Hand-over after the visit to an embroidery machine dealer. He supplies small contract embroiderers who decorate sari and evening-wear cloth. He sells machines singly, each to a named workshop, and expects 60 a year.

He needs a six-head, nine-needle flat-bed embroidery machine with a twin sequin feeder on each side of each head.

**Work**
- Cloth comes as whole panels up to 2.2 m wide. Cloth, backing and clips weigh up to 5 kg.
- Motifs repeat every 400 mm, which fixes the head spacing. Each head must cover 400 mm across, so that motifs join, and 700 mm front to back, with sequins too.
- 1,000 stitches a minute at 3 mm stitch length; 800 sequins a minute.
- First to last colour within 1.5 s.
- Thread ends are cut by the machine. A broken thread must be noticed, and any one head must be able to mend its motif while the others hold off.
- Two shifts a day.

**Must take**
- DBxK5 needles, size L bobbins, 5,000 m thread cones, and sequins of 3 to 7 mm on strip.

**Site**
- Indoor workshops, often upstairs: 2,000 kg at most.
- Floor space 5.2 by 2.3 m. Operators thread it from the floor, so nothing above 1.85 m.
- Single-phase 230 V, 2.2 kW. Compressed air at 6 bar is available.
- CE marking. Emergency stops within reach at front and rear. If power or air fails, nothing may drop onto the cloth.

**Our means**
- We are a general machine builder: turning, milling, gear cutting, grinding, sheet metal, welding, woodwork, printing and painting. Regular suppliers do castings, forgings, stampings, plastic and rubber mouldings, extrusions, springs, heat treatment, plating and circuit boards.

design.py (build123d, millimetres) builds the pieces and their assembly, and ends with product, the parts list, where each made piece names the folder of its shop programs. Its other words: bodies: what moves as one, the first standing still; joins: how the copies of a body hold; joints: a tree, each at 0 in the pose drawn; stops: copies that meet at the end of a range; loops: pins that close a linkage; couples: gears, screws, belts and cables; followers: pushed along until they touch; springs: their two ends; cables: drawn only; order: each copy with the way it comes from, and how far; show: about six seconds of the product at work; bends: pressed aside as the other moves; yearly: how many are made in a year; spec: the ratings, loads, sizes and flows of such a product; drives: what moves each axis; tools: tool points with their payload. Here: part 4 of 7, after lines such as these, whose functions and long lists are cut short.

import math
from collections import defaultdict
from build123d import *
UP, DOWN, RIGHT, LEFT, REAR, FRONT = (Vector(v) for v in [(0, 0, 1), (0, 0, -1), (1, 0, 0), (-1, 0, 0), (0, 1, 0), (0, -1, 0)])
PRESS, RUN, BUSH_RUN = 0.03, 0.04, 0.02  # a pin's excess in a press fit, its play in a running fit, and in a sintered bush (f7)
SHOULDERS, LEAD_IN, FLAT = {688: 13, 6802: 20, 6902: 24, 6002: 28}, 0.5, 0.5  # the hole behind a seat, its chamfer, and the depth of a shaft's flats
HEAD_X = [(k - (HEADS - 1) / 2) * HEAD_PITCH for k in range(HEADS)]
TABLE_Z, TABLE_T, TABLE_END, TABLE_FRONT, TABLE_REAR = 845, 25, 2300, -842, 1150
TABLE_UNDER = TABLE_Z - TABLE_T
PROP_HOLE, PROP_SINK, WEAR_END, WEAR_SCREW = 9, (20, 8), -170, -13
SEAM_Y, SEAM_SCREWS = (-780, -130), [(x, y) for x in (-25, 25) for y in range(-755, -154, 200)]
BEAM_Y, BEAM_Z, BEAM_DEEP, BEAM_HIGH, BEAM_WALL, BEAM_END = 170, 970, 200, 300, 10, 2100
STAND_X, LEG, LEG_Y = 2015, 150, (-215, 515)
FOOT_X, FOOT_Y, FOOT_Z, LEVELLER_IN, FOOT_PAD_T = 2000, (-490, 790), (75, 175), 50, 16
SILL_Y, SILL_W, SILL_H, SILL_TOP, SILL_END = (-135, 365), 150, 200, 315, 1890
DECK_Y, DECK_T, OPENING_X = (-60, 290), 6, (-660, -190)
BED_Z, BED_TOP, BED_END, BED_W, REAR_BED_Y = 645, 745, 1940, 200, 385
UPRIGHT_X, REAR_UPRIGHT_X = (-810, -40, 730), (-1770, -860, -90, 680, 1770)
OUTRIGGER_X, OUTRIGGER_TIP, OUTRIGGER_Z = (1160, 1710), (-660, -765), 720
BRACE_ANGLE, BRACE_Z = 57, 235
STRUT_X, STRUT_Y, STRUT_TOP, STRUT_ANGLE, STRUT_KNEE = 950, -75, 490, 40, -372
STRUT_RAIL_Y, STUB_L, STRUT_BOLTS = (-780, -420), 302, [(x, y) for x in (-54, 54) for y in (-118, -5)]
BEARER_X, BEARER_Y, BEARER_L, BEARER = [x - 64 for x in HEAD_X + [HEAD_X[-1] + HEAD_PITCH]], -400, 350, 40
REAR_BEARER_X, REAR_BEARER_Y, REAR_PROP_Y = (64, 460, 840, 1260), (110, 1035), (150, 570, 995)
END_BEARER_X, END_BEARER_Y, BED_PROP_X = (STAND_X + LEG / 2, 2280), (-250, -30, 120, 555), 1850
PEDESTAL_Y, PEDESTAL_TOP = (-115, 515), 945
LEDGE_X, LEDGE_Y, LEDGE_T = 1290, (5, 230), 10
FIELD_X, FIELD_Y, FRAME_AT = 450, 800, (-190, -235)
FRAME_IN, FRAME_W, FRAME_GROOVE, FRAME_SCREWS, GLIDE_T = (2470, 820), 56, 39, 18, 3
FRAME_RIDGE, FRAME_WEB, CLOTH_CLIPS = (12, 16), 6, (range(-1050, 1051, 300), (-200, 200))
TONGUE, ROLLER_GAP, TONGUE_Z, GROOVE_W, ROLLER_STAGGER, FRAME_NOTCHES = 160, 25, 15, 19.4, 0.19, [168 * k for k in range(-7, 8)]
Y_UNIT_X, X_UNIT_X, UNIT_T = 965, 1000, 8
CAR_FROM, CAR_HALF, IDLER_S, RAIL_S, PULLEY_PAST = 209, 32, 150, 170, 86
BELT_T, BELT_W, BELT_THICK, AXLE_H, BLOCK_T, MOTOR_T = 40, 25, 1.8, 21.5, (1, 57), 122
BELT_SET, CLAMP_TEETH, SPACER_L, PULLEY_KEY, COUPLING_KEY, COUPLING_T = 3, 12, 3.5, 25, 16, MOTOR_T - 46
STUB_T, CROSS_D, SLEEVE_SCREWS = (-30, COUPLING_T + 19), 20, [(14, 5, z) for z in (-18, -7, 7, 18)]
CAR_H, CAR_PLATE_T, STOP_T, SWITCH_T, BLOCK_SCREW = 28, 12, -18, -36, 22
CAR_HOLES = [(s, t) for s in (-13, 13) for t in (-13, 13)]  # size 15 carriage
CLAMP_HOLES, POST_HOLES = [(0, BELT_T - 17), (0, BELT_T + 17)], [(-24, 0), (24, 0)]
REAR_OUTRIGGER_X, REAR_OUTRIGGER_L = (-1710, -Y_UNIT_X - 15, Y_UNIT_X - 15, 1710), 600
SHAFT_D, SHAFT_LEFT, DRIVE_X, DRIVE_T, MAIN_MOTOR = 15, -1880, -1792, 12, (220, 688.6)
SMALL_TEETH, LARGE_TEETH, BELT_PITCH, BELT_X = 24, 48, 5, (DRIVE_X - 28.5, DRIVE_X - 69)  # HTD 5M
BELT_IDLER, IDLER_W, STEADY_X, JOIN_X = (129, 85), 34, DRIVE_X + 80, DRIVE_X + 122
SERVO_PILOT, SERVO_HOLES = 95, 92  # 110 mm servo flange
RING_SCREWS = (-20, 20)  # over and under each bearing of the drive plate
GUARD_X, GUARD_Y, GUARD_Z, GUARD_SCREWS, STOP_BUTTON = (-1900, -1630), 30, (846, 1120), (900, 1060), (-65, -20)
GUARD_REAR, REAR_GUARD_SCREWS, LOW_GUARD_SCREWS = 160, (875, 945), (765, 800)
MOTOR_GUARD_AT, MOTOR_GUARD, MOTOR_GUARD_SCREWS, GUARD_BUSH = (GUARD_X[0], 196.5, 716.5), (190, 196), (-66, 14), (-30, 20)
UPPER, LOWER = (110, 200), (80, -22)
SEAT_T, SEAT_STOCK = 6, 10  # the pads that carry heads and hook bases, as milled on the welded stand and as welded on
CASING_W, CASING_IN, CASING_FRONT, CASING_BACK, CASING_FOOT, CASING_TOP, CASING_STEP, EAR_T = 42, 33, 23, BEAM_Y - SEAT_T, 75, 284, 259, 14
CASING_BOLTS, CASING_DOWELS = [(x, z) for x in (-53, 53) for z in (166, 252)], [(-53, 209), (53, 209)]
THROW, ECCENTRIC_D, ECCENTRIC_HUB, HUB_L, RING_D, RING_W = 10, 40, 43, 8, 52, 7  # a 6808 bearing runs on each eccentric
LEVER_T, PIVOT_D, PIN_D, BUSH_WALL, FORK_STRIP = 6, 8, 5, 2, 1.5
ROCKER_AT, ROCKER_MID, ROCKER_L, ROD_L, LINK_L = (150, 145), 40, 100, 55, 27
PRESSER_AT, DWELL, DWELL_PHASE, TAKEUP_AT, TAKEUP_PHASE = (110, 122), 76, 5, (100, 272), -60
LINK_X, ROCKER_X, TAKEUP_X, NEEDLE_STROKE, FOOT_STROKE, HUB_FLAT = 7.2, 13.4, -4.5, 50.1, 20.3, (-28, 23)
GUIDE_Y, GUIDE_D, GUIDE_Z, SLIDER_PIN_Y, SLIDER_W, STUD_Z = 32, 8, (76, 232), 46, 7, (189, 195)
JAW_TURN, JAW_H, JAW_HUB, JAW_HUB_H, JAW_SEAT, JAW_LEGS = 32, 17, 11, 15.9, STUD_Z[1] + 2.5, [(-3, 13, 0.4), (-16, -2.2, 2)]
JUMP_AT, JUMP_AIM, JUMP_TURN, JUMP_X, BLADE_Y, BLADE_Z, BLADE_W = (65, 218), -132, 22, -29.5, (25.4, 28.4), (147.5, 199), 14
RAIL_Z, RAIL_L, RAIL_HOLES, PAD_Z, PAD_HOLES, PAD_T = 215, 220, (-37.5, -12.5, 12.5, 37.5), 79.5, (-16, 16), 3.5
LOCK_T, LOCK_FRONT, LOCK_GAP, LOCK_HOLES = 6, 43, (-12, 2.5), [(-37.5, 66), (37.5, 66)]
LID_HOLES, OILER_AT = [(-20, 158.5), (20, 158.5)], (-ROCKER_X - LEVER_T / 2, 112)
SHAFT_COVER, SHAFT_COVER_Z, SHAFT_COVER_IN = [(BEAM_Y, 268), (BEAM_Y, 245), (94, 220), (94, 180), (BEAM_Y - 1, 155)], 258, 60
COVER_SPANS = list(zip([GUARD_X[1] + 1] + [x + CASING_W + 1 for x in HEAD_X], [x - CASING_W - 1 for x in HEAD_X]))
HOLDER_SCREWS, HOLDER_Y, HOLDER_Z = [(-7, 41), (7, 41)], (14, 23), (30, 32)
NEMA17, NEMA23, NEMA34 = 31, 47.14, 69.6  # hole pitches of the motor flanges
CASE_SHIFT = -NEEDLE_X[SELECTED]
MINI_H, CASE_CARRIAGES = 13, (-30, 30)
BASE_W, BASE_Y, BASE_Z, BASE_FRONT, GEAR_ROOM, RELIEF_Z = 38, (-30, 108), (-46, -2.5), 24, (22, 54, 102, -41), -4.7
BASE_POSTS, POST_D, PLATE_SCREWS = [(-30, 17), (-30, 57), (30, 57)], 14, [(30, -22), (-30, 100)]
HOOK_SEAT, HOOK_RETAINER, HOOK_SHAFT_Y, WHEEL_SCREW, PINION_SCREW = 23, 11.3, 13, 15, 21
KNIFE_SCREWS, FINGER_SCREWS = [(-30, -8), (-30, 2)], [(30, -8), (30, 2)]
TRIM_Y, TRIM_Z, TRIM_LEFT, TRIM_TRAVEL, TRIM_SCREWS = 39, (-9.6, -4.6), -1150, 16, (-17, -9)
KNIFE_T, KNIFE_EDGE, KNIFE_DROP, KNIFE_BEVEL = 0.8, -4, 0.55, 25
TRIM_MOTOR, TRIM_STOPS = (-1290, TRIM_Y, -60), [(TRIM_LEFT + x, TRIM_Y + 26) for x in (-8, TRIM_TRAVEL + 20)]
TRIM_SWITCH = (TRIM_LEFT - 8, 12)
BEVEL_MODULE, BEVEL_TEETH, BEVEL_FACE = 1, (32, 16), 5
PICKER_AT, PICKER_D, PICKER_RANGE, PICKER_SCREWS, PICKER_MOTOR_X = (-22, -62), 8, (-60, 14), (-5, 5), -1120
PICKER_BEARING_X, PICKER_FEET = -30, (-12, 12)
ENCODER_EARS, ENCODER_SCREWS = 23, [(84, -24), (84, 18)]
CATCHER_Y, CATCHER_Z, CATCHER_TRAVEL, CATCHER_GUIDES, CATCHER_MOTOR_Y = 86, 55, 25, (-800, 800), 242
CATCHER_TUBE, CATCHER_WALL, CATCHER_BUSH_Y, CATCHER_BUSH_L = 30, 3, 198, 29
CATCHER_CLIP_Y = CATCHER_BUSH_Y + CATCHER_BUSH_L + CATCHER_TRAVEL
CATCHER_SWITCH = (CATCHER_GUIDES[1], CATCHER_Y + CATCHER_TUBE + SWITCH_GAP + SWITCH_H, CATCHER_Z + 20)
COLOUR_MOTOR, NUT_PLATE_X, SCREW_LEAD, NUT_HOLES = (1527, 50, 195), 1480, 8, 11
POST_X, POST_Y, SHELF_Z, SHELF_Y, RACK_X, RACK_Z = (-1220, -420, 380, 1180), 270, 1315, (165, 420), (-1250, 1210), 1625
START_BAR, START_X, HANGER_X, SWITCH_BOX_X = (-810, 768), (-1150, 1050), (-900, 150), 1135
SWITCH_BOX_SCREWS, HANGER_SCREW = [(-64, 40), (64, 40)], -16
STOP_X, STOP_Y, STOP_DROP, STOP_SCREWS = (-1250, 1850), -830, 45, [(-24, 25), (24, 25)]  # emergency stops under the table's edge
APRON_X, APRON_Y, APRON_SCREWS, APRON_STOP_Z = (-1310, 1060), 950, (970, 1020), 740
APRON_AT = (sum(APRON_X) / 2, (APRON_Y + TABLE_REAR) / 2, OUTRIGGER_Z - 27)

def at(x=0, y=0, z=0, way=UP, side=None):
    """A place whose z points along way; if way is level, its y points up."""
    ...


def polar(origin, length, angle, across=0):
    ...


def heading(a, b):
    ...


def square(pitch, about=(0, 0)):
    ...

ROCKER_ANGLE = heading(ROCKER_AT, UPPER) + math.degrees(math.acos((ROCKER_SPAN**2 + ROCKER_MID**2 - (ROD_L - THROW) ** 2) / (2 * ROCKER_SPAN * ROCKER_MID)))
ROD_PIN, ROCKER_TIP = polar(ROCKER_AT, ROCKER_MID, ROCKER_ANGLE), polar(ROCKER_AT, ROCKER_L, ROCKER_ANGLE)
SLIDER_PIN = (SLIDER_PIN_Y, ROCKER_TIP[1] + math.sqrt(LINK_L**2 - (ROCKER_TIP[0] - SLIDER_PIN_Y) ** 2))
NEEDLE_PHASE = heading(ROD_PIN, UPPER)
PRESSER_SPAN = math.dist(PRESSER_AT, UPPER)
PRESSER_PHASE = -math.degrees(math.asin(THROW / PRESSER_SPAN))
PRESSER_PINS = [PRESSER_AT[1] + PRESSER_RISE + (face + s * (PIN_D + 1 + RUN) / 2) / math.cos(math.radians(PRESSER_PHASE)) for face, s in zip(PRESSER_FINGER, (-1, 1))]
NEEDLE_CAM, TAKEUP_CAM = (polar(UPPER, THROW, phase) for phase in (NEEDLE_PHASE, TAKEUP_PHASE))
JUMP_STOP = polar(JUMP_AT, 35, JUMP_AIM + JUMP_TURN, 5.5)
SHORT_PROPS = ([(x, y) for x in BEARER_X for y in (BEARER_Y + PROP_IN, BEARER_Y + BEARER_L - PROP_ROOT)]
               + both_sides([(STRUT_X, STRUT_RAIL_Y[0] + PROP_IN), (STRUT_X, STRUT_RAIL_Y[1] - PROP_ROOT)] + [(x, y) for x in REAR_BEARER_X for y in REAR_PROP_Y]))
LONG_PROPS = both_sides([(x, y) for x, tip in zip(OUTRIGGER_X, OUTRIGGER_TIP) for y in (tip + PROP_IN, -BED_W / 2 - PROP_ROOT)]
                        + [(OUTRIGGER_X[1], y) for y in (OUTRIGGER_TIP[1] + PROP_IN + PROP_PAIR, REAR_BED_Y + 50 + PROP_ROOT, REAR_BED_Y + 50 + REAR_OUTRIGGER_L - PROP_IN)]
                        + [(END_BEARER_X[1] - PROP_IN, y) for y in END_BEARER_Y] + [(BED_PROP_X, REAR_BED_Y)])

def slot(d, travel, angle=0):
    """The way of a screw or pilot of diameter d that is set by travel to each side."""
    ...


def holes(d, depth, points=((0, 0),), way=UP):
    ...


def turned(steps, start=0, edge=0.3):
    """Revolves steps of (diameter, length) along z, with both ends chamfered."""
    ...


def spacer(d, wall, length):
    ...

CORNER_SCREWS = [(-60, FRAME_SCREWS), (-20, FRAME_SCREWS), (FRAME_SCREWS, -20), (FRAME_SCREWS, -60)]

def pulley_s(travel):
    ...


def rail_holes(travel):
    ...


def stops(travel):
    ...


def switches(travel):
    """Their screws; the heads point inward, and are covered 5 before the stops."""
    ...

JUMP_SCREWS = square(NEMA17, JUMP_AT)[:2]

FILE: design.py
def make_washer(bore, outside, t):
    with BuildPart() as p:
        spacer(outside, (outside - bore) / 2, t)
    return p.part

def make_bush(bore):
    with BuildPart() as p:
        turned([(bore + 2 * BUSH_WALL, bore)], edge=bore / 20)
        holes(bore, bore)
    return p.part


BEARINGS = {6002: (15, 20.4, 32, 9), 6902: (15, 19.2, 28, 7), 6802: (15, 17.9, 24, 5), 688: (8, 10.6, 16, 5), 6808: (ECCENTRIC_D, 43.7, RING_D, RING_W)}  # bore, inner ring, outside, width


def make_inner_ring(number):
    bore, ring, _, width = BEARINGS[number]
    with BuildPart() as p:
        spacer(ring, (ring - bore) / 2, width)
    return p.part


def make_outer_ring(number):
    _, ring, outside, width = BEARINGS[number]
    with BuildPart() as p:
        turned([(outside, width)])
        holes(ring + 0.1, width)
    return p.part


def make_frame_roller():
    with BuildPart() as p:
        turned([(19, 6)])
        holes(6, 6)
    return p.part


# ==== Putting it together: every copy gets its place, its body and its step here
PLACES, BODIES = defaultdict(list), defaultdict(list)
JOINS, STOPS, COUPLES, DRIVES, SPRINGS, BENDS, CABLES = ([] for _ in range(7))
JOINTS, LOOPS, FOLLOWERS = {}, {}, {}
HERE = Location()
# Set screws, nuts, piston rod ends and the screws of all that moves go in with medium thread locker.
CAP, BUTTON, SUNK, TAPPING = "Cap screw M", "Button screw M", "Sunk screw M", "Tapping screw "


class Bench:
    """A frame to place copies in, the body that they move with, and the steps that fit them."""

    def __init__(self, frame=HERE, body="stand", steps=None):
        self.frame, self.body, self.steps = frame, body, [] if steps is None else steps

    def on(self, body=None, frame=HERE):
        return Bench(self.frame * frame, body or self.body, self.steps)

    def aside(self, body=None, frame=HERE):
        return Bench(self.frame * frame, body or self.body)

    def point(self, p):
        return [round(c, 4) for c in (self.frame * Pos(*p)).position]

    def way(self, v):
        return [round(c, 5) for c in (self.frame * Pos(*v)).position - self.frame.position]

    def copy(self, name, place=HERE):
        PLACES[name].append(self.frame * place)
        BODIES[self.body].append(f"{name}-{len(PLACES[name])}")
        return BODIES[self.body][-1]

    def put(self, copies, *moves):
        """The moves lead from the copies' place outward."""
        step = {"put": copies}
        if len(moves) > 1:
            step["path"] = [self.way(move) for move in moves]
        elif moves and isinstance(moves[0], str):
            step["in_place"] = moves[0]
        elif moves:
            step.update({"from": self.way(moves[0].normalized()), "travel": round(moves[0].length, 1)})
        self.steps.append(step)
        return copies

    def fit(self, name, places=HERE, *moves, **joins):
        one = isinstance(places, Location)
        copies = self.put([self.copy(name, place) for place in ([places] if one else places)], *moves)
        for how, others in joins.items():
            JOINS.extend([copy, other, how] for copy in copies for other in ([others] if isinstance(others, str) else others))
        return copies[0] if one else copies

    def unit(self, fixed, moving, body, place, *moves):
        return self.put([self.copy(fixed, place), self.on(body).copy(moving, place)], *moves)

    def take(self, name, group, *moves):
        self.steps.append({"group": name, "steps": group.steps})
        self.put(["@" + name], *moves)

    def screws(self, kind, d, length, points, way=UP, *further):
        """The heads bear on points and look along way."""
        return self.fit(f"{kind}{d}x{length}", [at(*p, way=way) for p in points], way * (length + 2), *further)

    def set_screws(self, d, length, centres, shaft, way=UP, *further):
        return self.screws("Set screw M", d, length, [Vector(c) + way * (shaft / 2 + length) for c in centres], way, *further)

    def nuts(self, d, points, way, *further):
        return self.fit(f"Nut M{d}", [at(*p, way=way) for p in points], way * 15, *further)

    def bearing(self, number, seat, body, place, move):
        outer, inner = self.unit(f"Outer ring {number}", f"Inner ring {number}", body, place, move)
        JOINS.append([outer, seat, "press"])
        return inner

    def joint(self, kind, body, point, axis, limits=None, **words):
        """A body that moves on this bench's body; the joint takes its name."""
        if limits:
            words["range"] = [round(limit, 2) for limit in limits]
        JOINTS[body] = {"name": body, "type": kind, "on": self.body, "moves": body, "at": self.point(point), "axis": self.way(axis), **words}
        return body

    def pin(self, first, second, point, axis, slot=None):
        LOOPS[first, second] = {"between": [first, second], "at": self.point(point), "axis": self.way(axis)}
        if slot:
            LOOPS[first, second].update(type="slot", along=self.way(slot))

    def spring(self, copy, start, body, end):
        SPRINGS.append({"copy": copy, "from": [self.body, self.point(start)], "to": [body, self.point(end)]})

    def via(self, *points):
        return [[self.body, self.point(p)] for p in points]

    def taut(self, *corners):
        """A cable's way that runs straight from corner to corner."""
        points = [corners[0]]
        for a, b in zip(map(Vector, corners), map(Vector, corners[1:])):
            points += [a + (b - a).normalized() * s for s in (25, 80, (b - a).length - 80, (b - a).length - 25) if (b - a).length > 200] + [b]
        return self.via(*points)


def slope(angle):
    """A direction in the plane of y and z."""
    return Vector(0, *polar((0, 0), 1, angle))


def aimed(x, point, angle, way=RIGHT):
    return at(x, *point, way, slope(angle))


def drive(joint, by, rated, peak, speed):
    DRIVES.append({"joint": joint, "by": list(by), "rated": rated, "peak": peak, "speed": speed, "brake": False})


def couple(follows, driver, between, **words):
    COUPLES.append({"follows": follows, "drive": driver, "between": list(between), **words})


def follower(joint, between, **words):
    FOLLOWERS[joint] = {"joint": joint, "between": between, **words}


def cable(d, colour, *runs):
    CABLES.append({"d": d, "finish": colour + " plastic", "through": sum(runs, [])})


machine = Bench()
level = machine.on(frame=Pos(0, 0, TABLE_Z))
UNIT_Z = BED_TOP + UNIT_T
X_UNIT, Y_UNITS = Pos(X_UNIT_X, 0, UNIT_Z), [at(s * Y_UNIT_X, 0, UNIT_Z, side=REAR) for s in (1, -1)]
FRAME_GROOVES = [FRAME_AT[k] + FRAME_IN[k] / 2 + FRAME_GROOVE for k in range(2)]
X_CAR, Y_CAR = FRAME_GROOVES[0] + TONGUE - X_UNIT_X, FRAME_GROOVES[1] + TONGUE
MAIN, UPPER_SHAFT, CASES = "main shaft", "upper shaft", "colour change"


def weld_stand():
    m, sides, sill_z, bed_z = machine, (-1, 1), SILL_TOP - SILL_H / 2, (BED_Z + BED_TOP) / 2
    ends, rails, pads = [], [], []
    for s in sides:
        foot = m.fit("Foot beam", at(s * FOOT_X, FOOT_Y[0], sum(FOOT_Z) / 2, REAR), UP * 50)
        levellers = [(s * FOOT_X, y) for y in (FOOT_Y[0] + LEVELLER_IN, FOOT_Y[1] - LEVELLER_IN)]
        m.fit("Foot pad", [Pos(*p, FOOT_Z[0]) for p in levellers], DOWN * 20, weld=foot)
        m.nuts(16, [(*p, FOOT_Z[0] - FOOT_PAD_T) for p in levellers], DOWN)
        m.fit("Levelling foot", [Pos(*p, 35) for p in levellers], DOWN * 100)
        legs = m.fit("Leg", [Pos(s * STAND_X, y, FOOT_Z[1]) for y in LEG_Y], UP * 50, weld=foot)
        rails.append(m.fit("Stand rail", at(s * STAND_X, LEG_Y[0] - LEG / 2, bed_z, REAR), UP * 50, weld=legs))
        m.fit("Stand rail cap", at(s * STAND_X, LEG_Y[0] - LEG / 2, bed_z, FRONT), FRONT * 20, weld=rails[-1])
        m.fit("End bearer", [at(s * END_BEARER_X[0], y, BED_TOP - BEARER / 2, RIGHT * s) for y in END_BEARER_Y], RIGHT * s * 50, weld=rails[-1])
        pedestal = m.fit("Pedestal", at(s * STAND_X, PEDESTAL_Y[0], TABLE_Z, REAR), UP * 50, weld=rails[-1])
        for y, way in zip(PEDESTAL_Y, (FRONT, REAR)):
            m.fit("Pedestal cap", at(s * STAND_X, y, TABLE_Z, way), way * 50, weld=pedestal)
        pads.append(m.fit("Right pad" if s > 0 else "Left pad", Pos(s * STAND_X, POST_Y, PEDESTAL_TOP), UP * 50, weld=pedestal))
        ends.append(m.fit("Sill end plate", at(s * (SILL_END + 5) - 5, way=RIGHT), LEFT * s * 50, weld=foot))
    sill, rear_sill = m.fit("Sill", [at(-SILL_END, y, sill_z, RIGHT) for y in SILL_Y], UP * 250, weld=ends)
    m.fit("Sill tie", [at(x + 50 * s, DECK_Y[0], sill_z, REAR) for x, s in zip(OPENING_X, sides)], UP * 250, weld=[sill, rear_sill])
    for deck in ("Left deck", "Right deck"):
        m.fit(deck, Pos(0, 0, SILL_TOP), UP * 50, weld=[sill, rear_sill])
    uprights = m.fit("Upright", [Pos(x, -50, SILL_TOP) for x in UPRIGHT_X], UP * 50, weld=sill)
    bed = m.fit("Bed", at(0, 0, bed_z, RIGHT), UP * 350, weld=uprights + rails)
    uprights = m.fit("Rear upright", [Pos(x, REAR_BED_Y, SILL_TOP) for x in REAR_UPRIGHT_X], UP * 50, weld=rear_sill)
    rear_bed = m.fit("Rear bed", at(0, REAR_BED_Y, bed_z, RIGHT), UP * 350, weld=uprights + rails)
    for s in sides:
        for x, tip, name in zip(OUTRIGGER_X, OUTRIGGER_TIP, ("Short outrigger", "Long outrigger")):
            post = m.fit("Outrigger post", Pos(s * x, -BED_W / 2 - 50, SILL_TOP), FRONT * 150, weld=[sill, bed])
            brace = m.fit("Brace", at(s * x, SILL_Y[0] - SILL_W / 2, BRACE_Z, slope(180 - BRACE_ANGLE)), FRONT * 50, weld=sill)
            outrigger = m.fit(name, at(s * x, -BED_W / 2, OUTRIGGER_Z, FRONT), UP * 80, weld=[post, brace, bed])
            m.fit("Outrigger cap", at(s * x, tip, OUTRIGGER_Z, FRONT), FRONT * 20, weld=outrigger)
        x = s * STRUT_X
        plate = m.fit("Strut plate", Pos(x, STRUT_Y, SILL_TOP), FRONT * 160)
        m.screws(CAP, 6, 12, [(x + dx, STRUT_Y + y, SILL_TOP + 6) for dx, y in STRUT_BOLTS])
        cheeks = m.fit("Strut cheek", [at(x + dx, STRUT_Y, SILL_TOP + 6, RIGHT) for dx in (-46, 40)], FRONT * 160, weld=plate)
        stub = m.fit("Strut stub", at(x, STRUT_Y, STRUT_TOP - 25, FRONT), FRONT * 160, weld=cheeks)
        strut = m.fit("Strut", at(x, STRUT_KNEE, STRUT_TOP, slope(180 - STRUT_ANGLE)), UP * 50, weld=stub)
        m.fit("Stub cap", at(x, STRUT_Y - STUB_L, STRUT_TOP - 25, slope(270 - STRUT_ANGLE)), FRONT * 20, weld=stub)
        rail = m.fit("Strut rail", at(x, STRUT_RAIL_Y[1], BED_TOP + BEARER / 2, FRONT), UP * 50, weld=strut)
        m.fit("Strut rail cap", at(x, STRUT_RAIL_Y[0], BED_TOP + BEARER / 2, FRONT), FRONT * 20, weld=rail)
        m.fit("Rear bearer", [at(s * x, REAR_BEARER_Y[0], BED_TOP + BEARER / 2, REAR) for x in REAR_BEARER_X], UP * 50, weld=rear_bed)
    m.fit("Table bearer", [at(x, BEARER_Y + BEARER_L, BED_TOP + BEARER / 2, FRONT) for x in BEARER_X], UP * 50, weld=bed)
    outriggers = m.fit("Rear outrigger", [at(x, REAR_BED_Y + 50, OUTRIGGER_Z, REAR) for x in REAR_OUTRIGGER_X], UP * 80, weld=rear_bed)
    for frame, k in zip(Y_UNITS, (2, 1)):
        tie = m.fit("Bed tie", at(REAR_OUTRIGGER_X[k], BED_W / 2, OUTRIGGER_Z, REAR), UP * 80, weld=[bed, rear_bed])
        weld_drive_base(m.on(frame=frame), "Y", FIELD_Y, [tie, outriggers[k]], motor=k == 1)
    weld_drive_base(m.on(frame=X_UNIT), "X", FIELD_X, bed, motor=True)
    level.fit("Short motor plate", at(*TRIM_MOTOR, RIGHT), UP * 50, weld=bed)
    level.fit("Picker motor plate", at(PICKER_MOTOR_X, *PICKER_AT, RIGHT), UP * 50, weld=bed)
    m.fit("Hook pad", [Pos(x, 0, BED_TOP) for x in HEAD_X], UP * 50, weld=bed)
    plates = [m.fit(name, at(x, way=RIGHT), UP * 150, weld=bed) for name, x in (("Drive plate", DRIVE_X), ("Steady plate", STEADY_X))]
    ledge = m.fit("Ledge", Pos(0, 0, BEAM_Z - LEDGE_T), UP * 50, weld=pads[1])
    beam = m.fit("Beam", at(0, POST_Y, BEAM_Z + BEAM_HIGH / 2, RIGHT), UP * 150, weld=[pads[0], ledge, *plates])
    for s in sides:
        m.fit("Beam cap", at(s * BEAM_END, POST_Y, BEAM_Z + BEAM_HIGH / 2, RIGHT * s), RIGHT * s * 150, weld=beam)
    level.fit("Head pad", [at(x, BEAM_Y, 0, FRONT) for x in HEAD_X], FRONT * 50, weld=beam)
    level.fit("Tall motor plate", at(*COLOUR_MOTOR, RIGHT), FRONT * 100, weld=ledge)
    level.fit("Tall motor plate", at(0, CATCHER_MOTOR_Y, CATCHER_Z, REAR, RIGHT), FRONT * 100, weld=beam)
    for x in CATCHER_GUIDES:
        hanger = level.fit("Catcher hanger", at(x, CATCHER_BUSH_Y + 8, CATCHER_Z, REAR), FRONT * 50, weld=beam)
        level.fit("Catcher bush", at(x, CATCHER_BUSH_Y, CATCHER_Z, REAR), FRONT * 50, glue=hanger)  # with retaining compound
    level.fit("Switch post", at(*CATCHER_SWITCH, REAR), FRONT * 50, weld=hanger)


def weld_drive_base(u, axis, travel, to, motor):
    base = u.fit(f"{axis} drive base", HERE, UP * 50, weld=to)
    u.fit("Idler lug", at(IDLER_S, BLOCK_T[1], AXLE_H, REAR), UP * 50, weld=base)
    if motor:
        u.fit("Frame motor plate", at(pulley_s(travel), MOTOR_T, AXLE_H, REAR), UP * 50, weld=base)


def fit_stops(b, slide, striker, points, post="Short prop", high=35, screw=40):
    for stop, limit in zip(b.fit(post, [Pos(*p) for p in points], UP * 110), JOINTS[slide]["range"]):
        STOPS.append({"joint": slide, "at": limit, "between": [striker, stop]})
    b.screws(CAP, 6, screw, [(*p, high) for p in points], UP, UP * 70)


def fit_switch(b, place):
    b.on(frame=place).fit("Limit switch", HERE, UP * 40)
    b.on(frame=place).screws(CAP, 4, 16, [(0, 0, 10)], UP, UP * 30)


def fit_frame_unit(u, axis, travel, s, car):
    """Rail, carriage, stops, switches and idler of one drive unit; gives the idler's wheel."""
    c, axle = u.on(car, Pos(s, 0, 0)), (IDLER_S, BELT_T, AXLE_H)
    u.joint("slide", car, (s, 0, CAR_H), RIGHT, (CAR_FROM - s, CAR_FROM + travel - s))
    u.fit(f"{axis} rail", HERE, UP * 50)
    u.screws(CAP, 4, 16, [(*p, 9.7) for p in rail_holes(travel)], UP, UP * 80)
    c.fit(f"{axis} carriage", HERE, RIGHT * (pulley_s(travel) - s), UP * 60)
    plate = c.fit("Carriage plate", Pos(0, 0, CAR_H), UP * 50)
    c.screws(CAP, 4, 16, [(*p, CAR_H + CAR_PLATE_T) for p in CAR_HOLES])
    fit_stops(u, car, plate, stops(travel))
    for p, head in zip(switches(travel), (RIGHT, LEFT)):
        fit_switch(u, at(*p, side=head))
    wheel = u.unit("Idler sleeve", "Idler wheel", u.joint("hinge", car + " idler", axle, REAR), at(*axle, REAR), UP * 60)[1]
    u.screws(CAP, 8, 55, [(IDLER_S, BELT_T - IDLER_W / 2, AXLE_H)], FRONT)
    u.nuts(8, [(IDLER_S, BLOCK_T[1] + 12, AXLE_H)], REAR)
    u.set_screws(5, 10, [(IDLER_S, BLOCK_T[1] + 6, AXLE_H)], 8, RIGHT, RIGHT * 5, UP * 60)
    return wheel


def build_pulley_shaft(u, shaft, end, coupled):
    """A frame pulley between its two bearing blocks; gives the bench, the shaft and the pulley."""
    b = u.aside(frame=Pos(end, 0, AXLE_H))
    turning = b.on(shaft)
    stub = turning.fit("Pulley shaft", at(way=REAR))
    turning.fit("Pulley key", at(0, BELT_T - 5, 0, REAR), DOWN * 30)
    wheel = turning.fit("Frame pulley", at(0, BELT_T, 0, REAR), REAR * 120)
    turning.set_screws(5, 8, [(0, BELT_T - 20, 0)], SHAFT_D)
    for t, hub, way in zip(BLOCK_T, (BELT_T - 25, BELT_T + 15), (FRONT, REAR)):
        turning.fit("Shaft spacer", at(0, hub, 0, way), way * 60)
        outer, inner = b.unit("Outer ring 6002", "Inner ring 6002", shaft, at(0, t + 1.5, 0, REAR), way * 60)
        JOINS.append([inner, stub, "press"])  # a push fit
        b.fit("Bearing block", at(0, t + 6 + 6 * way.Y, 0, -way), way * 60, press=outer)
    if coupled:
        turning.fit("Coupling key", at(0, COUPLING_T + 9, 0, REAR), DOWN * 30)
        turning.fit("Coupling", at(0, COUPLING_T, 0, REAR), REAR * 40)
    return b, stub, wheel


def tighten_sleeve(b, sleeve, *shafts):
    b.screws(CAP, 5, 16, SLEEVE_SCREWS, REAR)
    JOINS.extend([sleeve, shaft, "clamp"] for shaft in shafts)


def fit_frame_drive(axis, frames, travel, s, cars):
    """The units of one axis, their shaft and the motor at the last of them; gives the motor's two parts."""
    shaft, end, units, top = f"{axis} motor", pulley_s(travel), [machine.on(frame=frame) for frame in frames], CAR_H + CAR_PLATE_T + BELT_THICK
    units[0].joint("hinge", shaft, (end, BELT_T, AXLE_H), REAR)
    idlers = [fit_frame_unit(u, axis, travel, s, car) for u, car in zip(units, cars)]
    benches, stubs, wheels = zip(*[build_pulley_shaft(u, shaft, end, u is units[-1]) for u in units])
    machine.take(f"{axis} pulley shaft", benches[-1], UP * 70)
    if len(units) > 1:  # the sleeves are tightened with the frame square
        near, far = (u.on(shaft, at(end, t, AXLE_H, way)) for u, t, way in zip(units[::-1], STUB_T, (FRONT, REAR)))
        first, bar, second = near.fit("Cross sleeve", HERE, UP * 30, REAR * 70), near.fit("Cross shaft", HERE, UP * 30, REAR * 70), far.fit("Cross sleeve", HERE, DOWN * 30, REAR * 70)
        units[0].take("far pulley shaft", benches[0], FRONT * 30, UP * 70)
        tighten_sleeve(near, first, bar, stubs[1])
        tighten_sleeve(far, second, bar, stubs[0])
    for u, car, idler, wheel in zip(units, cars, idlers, wheels):
        c = u.on(car, Pos(s, 0, 0))
        u.screws(CAP, 5, 50, [(end + k * BLOCK_SCREW, t + 6, 2 * AXLE_H) for t in BLOCK_T for k in (-1, 1)])
        band = u.fit(f"{axis} belt", at(0, BELT_T, AXLE_H, FRONT), "threaded")
        clamp = c.fit("Belt clamp", Pos(0, 0, top), UP * 50)
        c.screws(CAP, 5, 16, [(*p, top + 4) for p in CLAMP_HOLES])
        couple(car + " idler", shaft, [idler, wheel], belt=band)
        if u is units[0]:
            couple(shaft, car, [wheel, clamp], belt=band, ratio=360 / (SMALL_TEETH * BELT_PITCH))
    motor = u.unit("Frame motor", "Frame motor shaft", shaft, at(end, MOTOR_T + 8, AXLE_H, FRONT), REAR * 40, UP * 100)
    u.screws(CAP, 5, 16, [(a, MOTOR_T + 18, h) for a, h in square(NEMA34, (end, AXLE_H))], REAR, REAR * 145, UP * 140)
    for t, d in ((COUPLING_T + 8, SHAFT_D), (COUPLING_T + 32, 14)):
        u.on(shaft).set_screws(5, 8, [(end, t, AXLE_H)], d, UP, UP * 70)
    return motor


def fit_screw_drive(b, slide, nut_z, *further):
    """A lead screw motor whose flange is on b's origin, and its nut in the lug that ends nut_z from there."""
    screw = b.joint("hinge", slide + " screw", (0, 0, 0), UP)
    nut = b.on(slide).fit("Lead nut", at(0, 0, nut_z, DOWN), DOWN * 16)
    b.on(slide).screws(CAP, 3, 10, [(s * NUT_HOLES, 0, nut_z - 4) for s in (-1, 1)], DOWN)
    motor = b.unit("Screw motor", "Lead screw", screw, HERE, DOWN * 200)
    b.screws(CAP, 4, 10, [(*c, -5) for c in square(NEMA23)], DOWN, DOWN * 75, *further)
    outward = Vector(b.way(UP)).dot(Vector(JOINTS[slide]["axis"]))
    couple(screw, slide, [motor[1], nut], ratio=-round(outward) * 360 / SCREW_LEAD, unit=True)
    drive(slide, motor, 200, 500, 150)


def fit_pickers():
    """The pickers stand clear while the machine sews, and swing down to the front for a change of bobbins."""
    b = level.on(frame=Pos(0, *PICKER_AT))
    shaft, x = b.on(b.joint("hinge", "pickers", (0, 0, 0), LEFT, PICKER_RANGE)), PICKER_MOTOR_X
    line = b.aside()
    line.on(shaft.body).fit("Picker shaft", at(way=RIGHT, side=UP))
    for head in HEAD_X:
        line.fit("Picker bearing", at(head + PICKER_BEARING_X, way=RIGHT), RIGHT * (HEAD_X[-1] + 60 - head))
    b.take("picker shaft", line, UP * 60)
    b.screws(CAP, 4, 45, [(head + PICKER_BEARING_X, y, 8) for head in HEAD_X for y in PICKER_FEET])
    shaft.fit("Picker coupling", at(x + 9, way=RIGHT), LEFT * 40)
    drive(shaft.body, b.unit("Picker motor", "Picker motor shaft", shaft.body, at(x, way=RIGHT), LEFT * 30), 0.2, 0.28, 1800)
    b.screws(CAP, 3, 8, [(x + 5, *p) for p in square(NEMA17)], RIGHT)
    shaft.set_screws(4, 6, [(x + 13, 0, 0)], 5)
    shaft.set_screws(4, 5, [(x + 30, 0, 0)], PICKER_D)
    shaft.fit("Picker", [Pos(head, 0) for head in HEAD_X], FRONT * 20)
    shaft.screws(BUTTON, 3, 6, [(head + s, FLAT - PICKER_D / 2 - 1, 0) for head in HEAD_X for s in PICKER_SCREWS], FRONT)


def build_hook_spindle(h, hook):
    """Both bearings are pressed on by their inner rings, with the shaft's end on the anvil; the set then slips into its base."""
    b, z = h.aside(), LOWER[1]
    shaft = b.on(hook).fit("Hook shaft", at(0, HOOK_SHAFT_Y, z, REAR))
    front = b.unit("Outer ring 688", "Inner ring 688", hook, at(0, BASE_FRONT, z, REAR), FRONT * 30)[1]
    b.fit("Hook spacer", at(0, BASE_FRONT + BEARINGS[688][3], z, REAR), REAR * 50)
    rear = b.unit("Outer ring 688", "Inner ring 688", hook, at(0, BASE_FRONT + HOOK_SEAT, z, FRONT), REAR * 40)[1]
    JOINS.extend([ring, shaft, "press"] for ring in (front, rear))
    return b


def fit_hook_base(n, x):
    h = machine.on(frame=Pos(x, 0, TABLE_Z))
    b, (y, z), hook = h.aside(), LOWER, h.joint("hinge", f"hook {n}", (0, 0, LOWER[1]), REAR)
    base, turning = b.fit("Hook base"), b.on(hook)
    rings = [b.bearing(6802, base, MAIN, at(s * BASE_W, y, z, LEFT * s), RIGHT * s * 20) for s in (-1, 1)]
    pinion = turning.fit("Bevel pinion", at(0, y, z, FRONT), UP * 40)
    b.take(f"hook spindle {n}", build_hook_spindle(h, hook), FRONT * 100)
    b.fit("Large washer M3", at(HOOK_RETAINER, BASE_FRONT, z, FRONT), FRONT * 60)  # clamps both outer rings on the shoulder
    b.screws(BUTTON, 3, 6, [(HOOK_RETAINER, BASE_FRONT - 0.8, z)], FRONT)
    turning.set_screws(3, 4, [(0, y - PINION_SCREW, z)], 5.98 - 2 * FLAT)
    couple(hook, MAIN, [pinion, b.on(MAIN).fit("Bevel wheel", at(0, y, z, LEFT), REAR * 4, UP * 50)], ratio=-BEVEL_TEETH[0] / BEVEL_TEETH[1])  # counter-clockwise from the bobbin
    b.unit("Bobbin basket", "Rotary hook", hook, at(0, 0, z, REAR), FRONT * 60)
    turning.set_screws(4, 4, [(0, 17.5, z)], 8)  # on the round shaft: here each hook is timed to its needle
    b.fit("Retaining finger", Pos(0, 0, -11), UP * 20)
    b.screws(BUTTON, 3, 8, [(*p, -9) for p in FINGER_SCREWS])
    h.fit("Hook post", [Pos(*p, BED_TOP + SEAT_T - TABLE_Z) for p in BASE_POSTS], UP * 30)
    h.take(f"hook base {n}", b, UP * 60)
    h.screws(CAP, 5, 90, [(*p, -18) for p in BASE_POSTS])
    return rings


def fit_trimmer():
    t = level.on(level.joint("slide", "trimmer", (0, TRIM_Y, TRIM_Z[0]), RIGHT, (0, TRIM_TRAVEL)))
    fit_switch(machine, Pos(*TRIM_SWITCH, BED_TOP))
    lug = t.fit("Trimmer lug", at(TRIM_LEFT, *TRIM_MOTOR[1:], RIGHT), UP * 80)
    fit_stops(machine.on(frame=Pos(0, 0, BED_TOP)), t.body, lug, TRIM_STOPS)
    fit_screw_drive(level.on(frame=at(*TRIM_MOTOR, RIGHT)), t.body, TRIM_LEFT - TRIM_MOTOR[0], REAR * 200)
    t.fit("Trimmer bar", at(0, TRIM_Y, sum(TRIM_Z) / 2, RIGHT), UP * 30)
    t.screws(SUNK, 3, 10, [(TRIM_LEFT + 6, TRIM_Y, TRIM_Z[1])])
    knives = t.fit("Moving knife", [Pos(x, 0, TRIM_Z[1]) for x in HEAD_X], UP * 20)
    t.screws(SUNK, 3, 5, [(x + dx, TRIM_Y, TRIM_Z[1] + 1) for x in HEAD_X for dx in TRIM_SCREWS])
    BENDS.extend(map(list, zip(level.fit("Fixed knife", [Pos(x, 0, BASE_Z[1] - KNIFE_T) for x in HEAD_X], UP * 20), knives)))
    level.screws(BUTTON, 3, 6, [(x + dx, y, BASE_Z[1]) for x in HEAD_X for dx, y in KNIFE_SCREWS])


def fit_pulley(b, name, x, centre, bore):
    if bore == SHAFT_D:
        b.fit("Pulley key", at(x + 5, *centre, LEFT), DOWN * 6, LEFT * (x + 20 - SHAFT_LEFT), UP * 200)
    wheel = b.fit(name, at(x, *centre, LEFT), LEFT * (x + 27 - SHAFT_LEFT), UP * 200)
    b.set_screws(5, 6, [(x + 20, *centre)], bore, UP, UP * 60, REAR * 5)
    return wheel


def fit_main_shaft(b, name, centre, collars, **rings):
    """Shaft and drive stub go in from the left. The drive plate's bearing, clamped on its shoulder, holds them endwise between two spacers."""
    own = [level.bearing(6002, plate, b.body, at(x, *centre, RIGHT), LEFT * 30) for plate, x in (("Drive plate-1", DRIVE_X), ("Steady plate-1", STEADY_X))]
    faces, join = {-1: DRIVE_X, 1: DRIVE_X + BEARINGS[6002][3]}, b.on(frame=at(JOIN_X, *centre, RIGHT))
    level.fit("Large washer M4", [at(DRIVE_X, centre[0], centre[1] + up, LEFT) for up in RING_SCREWS], LEFT * 20)
    level.screws(BUTTON, 4, 10, [(DRIVE_X - 1, centre[0], centre[1] + up) for up in RING_SCREWS], LEFT)
    for way, x in faces.items():
        b.fit("Shaft spacer", at(x, *centre, RIGHT * way), RIGHT * way * 20, FRONT * 120)
        if way in collars:
            b.fit("Shaft collar", at(x + SPACER_L * way, *centre, RIGHT * way), FRONT * 120)
    sleeve = join.fit("Main sleeve", HERE, LEFT * 120)
    shaft = b.fit(name, at(JOIN_X, *centre, RIGHT), LEFT * 3200, **rings)
    tighten_sleeve(join, sleeve, shaft, b.fit("Drive stub", at(SHAFT_LEFT, *centre, RIGHT), LEFT * 500, glue=own))
    b.set_screws(6, 6, [(faces[way] + (SPACER_L + 6) * way, *centre) for way in collars], SHAFT_D - BUSH_RUN)


def fit_main_motor():
    """Gives the pulley of the lower shaft that drives the upper one."""
    centre, shaft = (MAIN_MOTOR[0], MAIN_MOTOR[1] - TABLE_Z), level.on(MAIN)
    rotor = level.on(level.joint("hinge", "main motor", (DRIVE_X, *centre), RIGHT))
    drive(MAIN, level.unit("Main motor", "Main motor shaft", rotor.body, at(DRIVE_X + DRIVE_T, *centre, LEFT), RIGHT * 70, UP * 200), 9.5, 28, 7200)
    level.screws(CAP, 8, 35, [(DRIVE_X + DRIVE_T + 12, *c) for c in square(SERVO_HOLES, centre)], RIGHT, RIGHT * 200, UP * 200)
    level.nuts(8, [(DRIVE_X, *c) for c in square(SERVO_HOLES, centre)], LEFT, UP * 200)
    wheels = fit_pulley(rotor, "Motor pulley", BELT_X[0], centre, 19), fit_pulley(shaft, "Shaft pulley", BELT_X[0], LOWER, SHAFT_D)
    couple(rotor.body, MAIN, wheels, belt=level.fit("Motor belt", at(BELT_X[0], way=RIGHT), "threaded"))
    return fit_pulley(shaft, "Shaft pulley", BELT_X[1], LOWER, SHAFT_D)


def fit_lower_shaft(rings):
    shaft, end = level.on(level.joint("hinge", MAIN, (0, *LOWER), RIGHT)), HEAD_X[-1] + BASE_W
    fit_main_shaft(shaft, "Lower shaft", LOWER, [1], glue=rings)  # anaerobic retaining compound, wicked in afterwards, keeps the rings from creeping
    shaft.set_screws(4, 5, [(x - WHEEL_SCREW, *LOWER) for x in HEAD_X], SHAFT_D - 2 * FLAT)
    level.unit("Encoder", "Encoder hub", MAIN, at(end, *LOWER, RIGHT), RIGHT * 35, UP * 50)
    level.screws(CAP, 3, 8, [(end + 2, LOWER[0] + ENCODER_EARS, LOWER[1])], RIGHT)
    shaft.set_screws(4, 4, [(end + 24, *LOWER)], SHAFT_D - BUSH_RUN)
    level.fit("Needle plate", [Pos(x, 0) for x in HEAD_X], UP * 20)
    level.screws(SUNK, 3, 8, [(x + dx, y, 0) for x in HEAD_X for dx, y in PLATE_SCREWS])


def fit_table():
    """The props' threads are tapped after welding, and the props are sawn to bring the boards flush with the needle plates."""
    t, boards = level, {}
    machine.fit("Short prop", [Pos(*p, BED_TOP + BEARER) for p in SHORT_PROPS], UP * 30)
    machine.fit("Long prop", [Pos(*p, BED_TOP) for p in LONG_PROPS], UP * 30)
    for s, side in ((-1, "left"), (1, "right")):
        boards[s] = front, rear = t.fit(f"Front {side} board", HERE, FRONT * 900), t.fit(f"Rear {side} board", HERE, UP * 15, REAR * 1200)
        t.fit("Outer edging", at(Y_UNIT_X + 70.5 if s > 0 else -TABLE_END, TABLE_FRONT, 0, RIGHT), FRONT * 30, glue=front)
        t.fit("End edging", at(s * TABLE_END, TABLE_FRONT if s > 0 else TABLE_REAR, 0, REAR * s), RIGHT * s * 30, glue=[front, rear])
        t.fit("Y slot strip", at(s * Y_UNIT_X, CAR_FROM, -1.5, side=REAR), UP * 10, glue=rear)
    for props, length in ((SHORT_PROPS, 60), (LONG_PROPS, 100)):
        t.fit("Large washer M5", [Pos(*p, -PROP_SINK[1]) for p in props], UP * 20)
        t.screws(CAP, 5, length, [(*p, 1 - PROP_SINK[1]) for p in props])
        bare = [(x, y) for x, y in props if y > WEAR_END or abs(abs(x) - Y_UNIT_X) > 70]
        JOINS.extend([cap, boards[1 if x > 0 else -1][y > TRIM_Y], "press"] for cap, (x, y) in zip(t.fit("Screw cap", [Pos(*p) for p in bare], UP * 20), bare))
    t.fit("Seam plate", Pos(0, 0, -TABLE_T - 3), DOWN * 20)
    t.screws(TAPPING, 3.9, 19, [(*p, -TABLE_T - 3) for p in SEAM_SCREWS], DOWN)
    t.fit("Middle edging", at(70.5 - Y_UNIT_X, TABLE_FRONT, 0, RIGHT), FRONT * 30, glue=[boards[s][0] for s in boards])
    for s in boards:
        t.fit("Wear strip", Pos(s * Y_UNIT_X, 0), UP * 50, glue=boards[s][0])
        t.screws(TAPPING, 3.9, 25, [(s * Y_UNIT_X, TABLE_FRONT - 18, WEAR_SCREW)], FRONT)
        t.fit("Hook cover", [Pos(x, 0, -2) for x in HEAD_X if x * s > 0], UP * 10, rests=boards[s][0])
    t.fit("X slot strip", Pos(X_UNIT_X + CAR_FROM, 0, -1.5), UP * 10, glue=front)
    t.fit("Encoder cover", Pos(HEAD_X[-1], LOWER[0]), UP * 10)
    t.screws("Wood screw ", 3, 16, [(HEAD_X[-1] + x, LOWER[0] + y) for x, y in ENCODER_SCREWS])
    m, under = machine.on(frame=Pos(0, *START_BAR)), TABLE_UNDER - 10 - START_BAR[1]
    bar = m.on(m.joint("slide", "start bar", (SWITCH_BOX_X, 0, 0), RIGHT, (-8, 8), holds_by="hand"))  # springs in the switch centre it
    m.fit("Bar hanger", [at(x - 10, way=RIGHT) for x in HANGER_X], DOWN * 80)
    m.screws(TAPPING, 3.9, 19, [(x, -10, HANGER_SCREW) for x in HANGER_X], FRONT)
    m.unit("Bar switch", "Bar switch plunger", bar.body, Pos(SWITCH_BOX_X, 0), DOWN * 80)
    m.screws(TAPPING, 3.9, 25, [(x, y, under) for x in HANGER_X for y in (-19, 19)] + [(SWITCH_BOX_X + x, y, under) for x, y in SWITCH_BOX_SCREWS], DOWN)
    tube = bar.fit("Start bar", at(START_X[0], way=RIGHT), LEFT * 2100, DOWN * 100)
    bar.fit("Bar plug", at(START_X[0], way=RIGHT), LEFT * 20, press=tube)
    bar.screws(BUTTON, 4, 12, [(START_X[1] - 12, 0, -10)], DOWN)


def fit_border_frame():
    f = machine.aside("frame X", Pos(*FRAME_AT, TABLE_Z))
    machine.on("frame Y").joint("slide", f.body, (*FRAME_AT, TABLE_Z), RIGHT, (CAR_FROM - X_CAR, CAR_FROM + FIELD_X - X_CAR))
    w, h = (size / 2 for size in FRAME_IN)
    corners = [Pos(*c) * Rot(0, 0, 90 * k) for k, c in enumerate([(w, h), (-w, h), (-w, -h), (w, -h)])]
    f.fit("Frame corner", corners)
    for s in (-1, 1):
        for name, place, clips in zip(("Frame long bar", "Frame side bar"), (at(0, s * h, GLIDE_T, RIGHT * s), at(s * w, 0, GLIDE_T, FRONT * s)), CLOTH_CLIPS):
            f.fit("Cloth clip", [place * Pos(0, 0, z) for z in clips], UP * 20, clamp=f.fit(name, place, UP * 30))
    f.screws(SUNK, 4, 8, [(corner * Pos(*p)).position for corner in corners for p in CORNER_SCREWS], DOWN)
    machine.take("border frame", f, FRONT * 1150)
    for car, frame in (("X carriage", X_UNIT * Pos(X_CAR, 0)), ("frame Y", Y_UNITS[0] * Pos(Y_CAR, 0)), ("left Y carriage", Y_UNITS[1] * Pos(Y_CAR, 0))):
        c, z = machine.on(car, frame), TABLE_Z + TONGUE_Z - UNIT_Z
        t, rollers = c.aside(), [Pos(s * ROLLER_STAGGER - TONGUE, s * ROLLER_GAP, z - 8) for s in (-1, 1)]
        tongue = t.fit("Tongue", Pos(0, 0, z))
        for pin, place in zip(t.fit("Roller pin", rollers, DOWN * 20, press=tongue), rollers):
            t.fit("Frame roller", place, DOWN * 20, press=pin)
        c.fit("Tongue post", [Pos(*p, CAR_H + CAR_PLATE_T) for p in POST_HOLES], UP * 70)
        c.take(car + " tongue", t, UP * 30)
        c.screws(CAP, 6, 80, [(*p, z + 4) for p in POST_HOLES])
        if car != "frame Y":
            c.pin(f.body, car, (-TONGUE, 0, z - 5), UP, slot=REAR)


def build_eccentric(b, name, x, phase, way, body):
    """An eccentric with its ball bearing, whose outer ring goes with body; gives the bench and that ring."""
    e = b.aside(UPPER_SHAFT, at(x, *polar(UPPER, THROW, phase), way))
    hub = e.fit(name)
    inner, outer = e.unit("Inner ring 6808", "Outer ring 6808", body, HERE, UP * 20)
    JOINS.append([inner, hub, "press"])
    return e, outer


def fit_lever(b, name, place):
    lever = b.fit(name, place)
    b.fit("Pivot bush", place * Pos(0, 0, (LEVER_T - PIVOT_D) / 2), LEFT * 20, press=lever)
    return lever


def fit_pivot(b, name, casing, centre, lever_x, way, clips_from):
    pivot, middle = b.fit(name, at(0, *centre, way), way * 100, press=casing), lever_x + LEVER_T / 2
    b.fit("E-clip 6", [at(middle + s * (PIVOT_D / 2 + 0.08), *centre, RIGHT * s, -clips_from) for s in (-1, 1)], clips_from * 14, snap=pivot)


def build_needle_drive(h, n):
    """Eccentric, rod, rocker, link and slider."""
    rod = h.on(UPPER_SHAFT).joint("hinge", "needle rod", (LINK_X, *NEEDLE_CAM), RIGHT)
    rocker = h.joint("hinge", "rocker", (ROCKER_X, *ROCKER_AT), RIGHT)
    link = h.on(rocker).joint("hinge", "link", (LINK_X, *ROCKER_TIP), RIGHT)
    slider = h.joint("slide", "slider", (0, GUIDE_Y, STUD_Z[0]), UP, (-NEEDLE_STROKE, 0))
    h.pin(rod, rocker, (LINK_X, *ROD_PIN), RIGHT)
    h.pin(link, slider, (LINK_X, *SLIDER_PIN), RIGHT)
    b, r, k = h.aside(rocker), h.aside(rod), h.aside(link)
    eye = r.fit("Needle rod", aimed(LINK_X, ROD_PIN, NEEDLE_PHASE))
    r.fit("Link bush", at(LINK_X, *ROD_PIN, RIGHT), LEFT * 20, press=eye)
    crank, ring = build_eccentric(h, "Eccentric", LINK_X + RING_W, NEEDLE_PHASE, LEFT, rod)
    r.take(f"needle eccentric {n}", crank, RIGHT * 20)
    JOINS.append([ring, eye, "press"])
    k.fit("Link bush", [at(LINK_X, *p, RIGHT) for p in (ROCKER_TIP, SLIDER_PIN)], LEFT * 20, press=k.fit("Needle link", aimed(LINK_X, ROCKER_TIP, heading(ROCKER_TIP, SLIDER_PIN))))
    lever = fit_lever(b, "Needle rocker", aimed(ROCKER_X, ROCKER_AT, ROCKER_ANGLE))
    b.take(f"bushed rod {n}", r, LEFT * 30)
    b.take(f"bushed link {n}", k, LEFT * 20)
    b.fit("Link pin", [at(ROCKER_X, *p, LEFT) for p in (ROD_PIN, ROCKER_TIP)], LEFT * 20, press=lever)
    b.on(slider).fit("Link pin", at(SLIDER_W, *SLIDER_PIN, RIGHT), RIGHT * 30, press=b.on(slider).fit("Needle slider", Pos(0, GUIDE_Y), LEFT * 20))
    return b

def build_jaw(h, n):
    jaw = h.on("slider").joint("hinge", f"jaw {n}", (0, GUIDE_Y, STUD_Z[0]), UP, (0, JAW_TURN))
    b, seat = h.aside("slider", Pos(0, GUIDE_Y)), Vector(0, 0, JAW_SEAT)
    STOPS.append({"joint": jaw, "at": 0, "between": [b.on(jaw).fit("Driver jaw"), f"Needle slider-{n}"]})
    b.spring(b.fit("Jaw spring", Pos(seat), UP * 20), seat + JAW_LEGS[0], jaw, seat + JAW_LEGS[1])
    return b


def build_presser_drive(h, n):
    """The foot's spring keeps the driver's lower pin on the lever's finger, and the fork's front strip on the cam; upper pin and rear strip make the return sure."""
    x, place = -ROCKER_X - LEVER_T, aimed(-ROCKER_X - LEVER_T, PRESSER_AT, PRESSER_PHASE)
    b = h.aside(h.joint("hinge", "presser lever", (-ROCKER_X, *PRESSER_AT), RIGHT, (0, 0.07 - 2 * PRESSER_PHASE)))
    driver = b.on(h.joint("slide", "presser driver", (0, GUIDE_Y, PRESSER_PINS[1]), UP, (-FOOT_STROKE, 0)))
    lever = fit_lever(b, "Presser lever", place)
    strips = b.fit("Fork strip", [place * at(s * (RING_D / 2 + RUN), PRESSER_SPAN, LEVER_T / 2, RIGHT * s) for s in (-1, 1)], LEFT * 20, glue=lever)
    pins = driver.fit("Link pin", [at(0.2 - ROCKER_X, GUIDE_Y, z, LEFT) for z in PRESSER_PINS], LEFT * 20, press=driver.fit("Presser driver", Pos(0, GUIDE_Y), RIGHT * 20))
    follower(b.body, [strips[0], b.on(UPPER_SHAFT).fit("Presser cam", at(x - 0.1, *UPPER, RIGHT), LEFT * 30)], toward=-1)
    follower(driver.body, [pins[0], lever], toward=1)
    return b


def build_takeup_drive(h, n):
    b = h.aside(h.joint("hinge", "take-up rocker", (TAKEUP_X, *TAKEUP_AT), RIGHT))
    roller = h.on(UPPER_SHAFT).joint("hinge", "take-up roller", (TAKEUP_X, *TAKEUP_CAM), RIGHT)
    h.pin(b.body, roller, (TAKEUP_X, *TAKEUP_CAM), RIGHT, slot=slope(heading(TAKEUP_AT, TAKEUP_CAM)))
    fit_lever(b, "Takeup rocker", at(TAKEUP_X, *TAKEUP_AT, RIGHT))
    b.take(f"take-up eccentric {n}", build_eccentric(h, "Takeup eccentric", TAKEUP_X + (LEVER_T - RING_W) / 2, TAKEUP_PHASE, RIGHT, roller)[0], LEFT * 30)
    return b


def fit_head(n, x):
    """On the bench a mandrel through both bearings holds the three hubs in line, screw holes up; the upper shaft pushes it out."""
    place = machine.on(frame=Pos(x, 0, TABLE_Z))
    h = place.aside()
    casing = h.fit("Head casing")
    stop = h.fit("Dowel 3x20", at(-CASING_W, *JUMP_STOP, RIGHT), LEFT * 30, press=casing)
    jump = h.on(h.joint("hinge", f"jump {n}", (-CASING_W, *JUMP_AT), LEFT, (0, JUMP_TURN)))
    drive(jump.body, h.unit("Jump motor", "Jump motor shaft", jump.body, at(-CASING_W, *JUMP_AT, RIGHT), LEFT * 40), 0.2, 0.28, 1800)
    h.screws(CAP, 3, 12, [(-CASING_IN, *c) for c in JUMP_SCREWS], RIGHT)
    arm = jump.fit("Jump arm", aimed(JUMP_X, JUMP_AT, JUMP_TURN), RIGHT * 10, REAR * 150)
    jump.set_screws(3, 4, [(JUMP_X + 3, *JUMP_AT)], 5, slope(JUMP_AIM + JUMP_TURN + 180))
    STOPS.append({"joint": jump.body, "at": 0, "between": [arm, stop]})
    h.take(f"presser drive {n}", build_presser_drive(h, n), RIGHT * 13, UP * 26, REAR * 170)
    fit_pivot(h, "Rocker pivot", casing, PRESSER_AT, -ROCKER_X - LEVER_T, LEFT, REAR)
    h.take(f"needle drive {n}", build_needle_drive(h, n), RIGHT * 9, REAR * 170)
    fit_pivot(h, "Rocker pivot", casing, ROCKER_AT, ROCKER_X, RIGHT, REAR)
    h.take(f"sprung jaw {n}", build_jaw(h, n), FRONT * 40)
    h.fit("Guide rod", Pos(0, GUIDE_Y, GUIDE_Z[0]), UP * 220)
    h.set_screws(4, 5, [(0, GUIDE_Y, 226)], GUIDE_D, FRONT)
    follower(f"jaw {n}", [f"Driver jaw-{n}", arm], toward=-1)
    h.fit("Lock rail", Pos(0, 0, CASING_STEP), UP * 40)
    h.screws(CAP, 4, 12, [(*p, CASING_STEP + LOCK_T) for p in LOCK_HOLES])
    h.take(f"take-up drive {n}", build_takeup_drive(h, n), UP * 10, REAR * 4, UP * 120)
    fit_pivot(h, "Takeup pivot", casing, TAKEUP_AT, TAKEUP_X, RIGHT, UP)
    rings = [h.bearing(6902, casing, UPPER_SHAFT, at(s * CASING_W, *UPPER, LEFT * s), RIGHT * s * 30) for s in (-1, 1)]
    h.fit("Case rail", at(0, CASING_FRONT, RAIL_Z, FRONT), FRONT * 30)
    h.screws(CAP, 3, 10, [(s, CASING_FRONT - 3.5, RAIL_Z) for s in RAIL_HOLES], FRONT)
    for s in CASE_CARRIAGES:
        h.on(CASES).fit("Case carriage", at(CASE_SHIFT + s, CASING_FRONT, RAIL_Z, FRONT), RIGHT * 120)
    h.fit("Lower guide", HERE, FRONT * 30)
    h.screws(CAP, 3, 10, [(s, CASING_FRONT - PAD_T, PAD_Z) for s in PAD_HOLES], FRONT)
    h.fit("Holder tape", HERE, DOWN * 10, glue=h.fit("Thread holder", HERE, DOWN * 20))
    h.screws(BUTTON, 3, 8, [(*p, CASING_FOOT - 1.5) for p in HOLDER_SCREWS], DOWN)
    place.fit("Dowel 6x16", [at(s, BEAM_Y, z, FRONT) for s, z in CASING_DOWELS], FRONT * 30, press=f"Head pad-{n}")
    place.take(f"head {n}", h, FRONT * 200)
    place.screws(CAP, 8, 30, [(s, CASING_BACK - EAR_T, z) for s, z in CASING_BOLTS], FRONT)
    return rings


def fit_button(b, name, sheet=1.5):
    b.fit(name, HERE, UP * 40)
    b.fit("Panel nut", at(0, 0, -sheet, DOWN), DOWN * 30)


def fit_upper_shaft(rings, lower_pulley):
    upper = level.on(level.joint("hinge", UPPER_SHAFT, (0, *UPPER), RIGHT))
    hubs = [(place * Pos(0, 0, -HUB_L / 2)).position.X for name in ("Eccentric", "Takeup eccentric", "Presser cam") for place in PLACES[name]]
    for k, (left, right) in enumerate(COVER_SPANS):
        level.fit("Shaft cover" if k else "End shaft cover", Pos(left, 0), UP * 300)
        level.screws(BUTTON, 4, 8, [(x, BEAM_Y - 1, SHAFT_COVER_Z) for x in (left + SHAFT_COVER_IN, right - SHAFT_COVER_IN)], FRONT)
    fit_main_shaft(upper, "Upper shaft", UPPER, [-1, 1], press=rings)  # h6 shafts are a push fit in the inner rings
    upper.set_screws(5, 6, [(x, *UPPER) for x in hubs], SHAFT_D - 2 * FLAT, UP, UP * 80)
    for x in HEAD_X:
        level.fit("Wick oiler", Pos(x, 0) * Pos(*OILER_AT, CASING_TOP + 1.5), UP * 60, press=level.fit("Head lid", Pos(x, 0, CASING_TOP), UP * 30))
    level.screws(BUTTON, 4, 8, [(x + dx, dy, CASING_TOP + 1.5) for x in HEAD_X for dx, dy in LID_HOLES])
    wheels = fit_pulley(upper, "Shaft pulley", BELT_X[1], UPPER, SHAFT_D), lower_pulley
    idler = level.joint("hinge", "belt idler", (BELT_X[1], *BELT_IDLER), RIGHT)
    level.fit("Idler post", at(DRIVE_X, *BELT_IDLER, LEFT), FRONT * 150)
    jockey = level.unit("Idler sleeve", "Idler wheel", idler, at(BELT_X[1], *BELT_IDLER, LEFT), FRONT * 150)[1]
    level.screws(CAP, 8, 110, [(DRIVE_X + DRIVE_T, *BELT_IDLER)], RIGHT)
    level.nuts(8, [(BELT_X[1] - IDLER_W / 2, *BELT_IDLER)], LEFT)
    band = level.fit("Shaft belt", at(BELT_X[1], way=RIGHT), "threaded")
    couple(UPPER_SHAFT, MAIN, wheels, belt=band)
    couple(idler, MAIN, [jockey, lower_pulley], belt=band)


def fit_guards():
    guard = machine.aside(frame=at(*MOTOR_GUARD_AT, RIGHT))
    guard.fit("Lead bush", at(*GUARD_BUSH, 0, DOWN), DOWN * 20, press=guard.fit("Motor guard"))
    machine.take("motor guard", guard, DOWN * 220, LEFT * 600)
    machine.screws(BUTTON, 4, 8, [(DRIVE_X + DRIVE_T / 2, MOTOR_GUARD_AT[1] + MOTOR_GUARD[0] / 2, MOTOR_GUARD_AT[2] + h) for h in MOTOR_GUARD_SCREWS], REAR, DOWN * 220, LEFT * 600)
    machine.fit("Rear guard", at(0, GUARD_REAR + 1.5, 0, FRONT), LEFT * 14, UP * 450)
    machine.screws(BUTTON, 4, 8, [(DRIVE_X + DRIVE_T / 2, GUARD_REAR + 1.5, h) for h in REAR_GUARD_SCREWS], REAR, REAR * 250)
    machine.fit("Low guard", HERE, FRONT * 300, DOWN * 150, FRONT * 750)
    guard = machine.aside(frame=at(sum(GUARD_X) / 2, GUARD_Y - 1.5, sum(GUARD_Z) / 2, FRONT))
    guard.fit("Belt guard")
    fit_button(guard.on(frame=Pos(*STOP_BUTTON)), "Mushroom button")
    machine.take("belt guard", guard, FRONT * 160)
    machine.screws(BUTTON, 4, 8, [(DRIVE_X + DRIVE_T / 2, GUARD_Y - 1.5, h) for h in GUARD_SCREWS + LOW_GUARD_SCREWS], FRONT)


def fit_stop_buttons():
    """One near each end of the table's front edge, and one in the rear apron."""
    for k, x in enumerate(STOP_X, 1):
        under = machine.on(frame=Pos(x, STOP_Y, TABLE_UNDER))
        b = under.aside()
        b.fit("Stop bracket")
        fit_button(b.on(frame=at(0, 0, -STOP_DROP, FRONT)), "Mushroom button", 2)
        under.take(f"stop button {k}", b, DOWN * 100)
        under.screws(TAPPING, 3.9, 19, [(*p, -2) for p in STOP_SCREWS], DOWN)
    b = machine.aside()
    b.fit("Rear apron", Pos(*APRON_AT))
    fit_button(b.on(frame=at(APRON_AT[0], TABLE_REAR, APRON_STOP_Z, REAR)), "Mushroom button", 2)
    machine.take("rear apron", b, REAR * 250)
    machine.screws(BUTTON, 5, 10, [(x, y, APRON_AT[2]) for x in REAR_OUTRIGGER_X[1:3] for y in APRON_SCREWS], DOWN)


def fit_catchers():
    back = CATCHER_Y + CATCHER_TUBE
    c = level.on(level.joint("slide", "thread catcher", (0, CATCHER_Y, CATCHER_Z), FRONT, (0, CATCHER_TRAVEL)))
    fit_switch(level, at(*CATCHER_SWITCH, FRONT, DOWN))
    c.fit("Catcher guide", [at(x, back, CATCHER_Z, REAR) for x in CATCHER_GUIDES], REAR * 300)
    c.fit("E-clip 8", [at(x, CATCHER_CLIP_Y, CATCHER_Z, REAR) for x in CATCHER_GUIDES], RIGHT * 30)
    c.fit("Catcher bar", at(0, back - CATCHER_TUBE / 2, CATCHER_Z, RIGHT), FRONT * 50)
    c.screws(CAP, 5, 10, [(x, back - CATCHER_WALL, CATCHER_Z) for x in CATCHER_GUIDES], FRONT, FRONT * CATCHER_TUBE)
    fit_screw_drive(level.on(frame=at(0, CATCHER_MOTOR_Y + 6, CATCHER_Z, FRONT)), c.body, CATCHER_MOTOR_Y + 6 - back)
    c.fit("Thread catcher", [Pos(x, 0) for x in HEAD_X], FRONT * 50)
    c.screws(BUTTON, 3, 6, [(x + 3, CATCHER_Y - 1, CATCHER_Z + z) for x in HEAD_X for z in (2, 9)], FRONT)
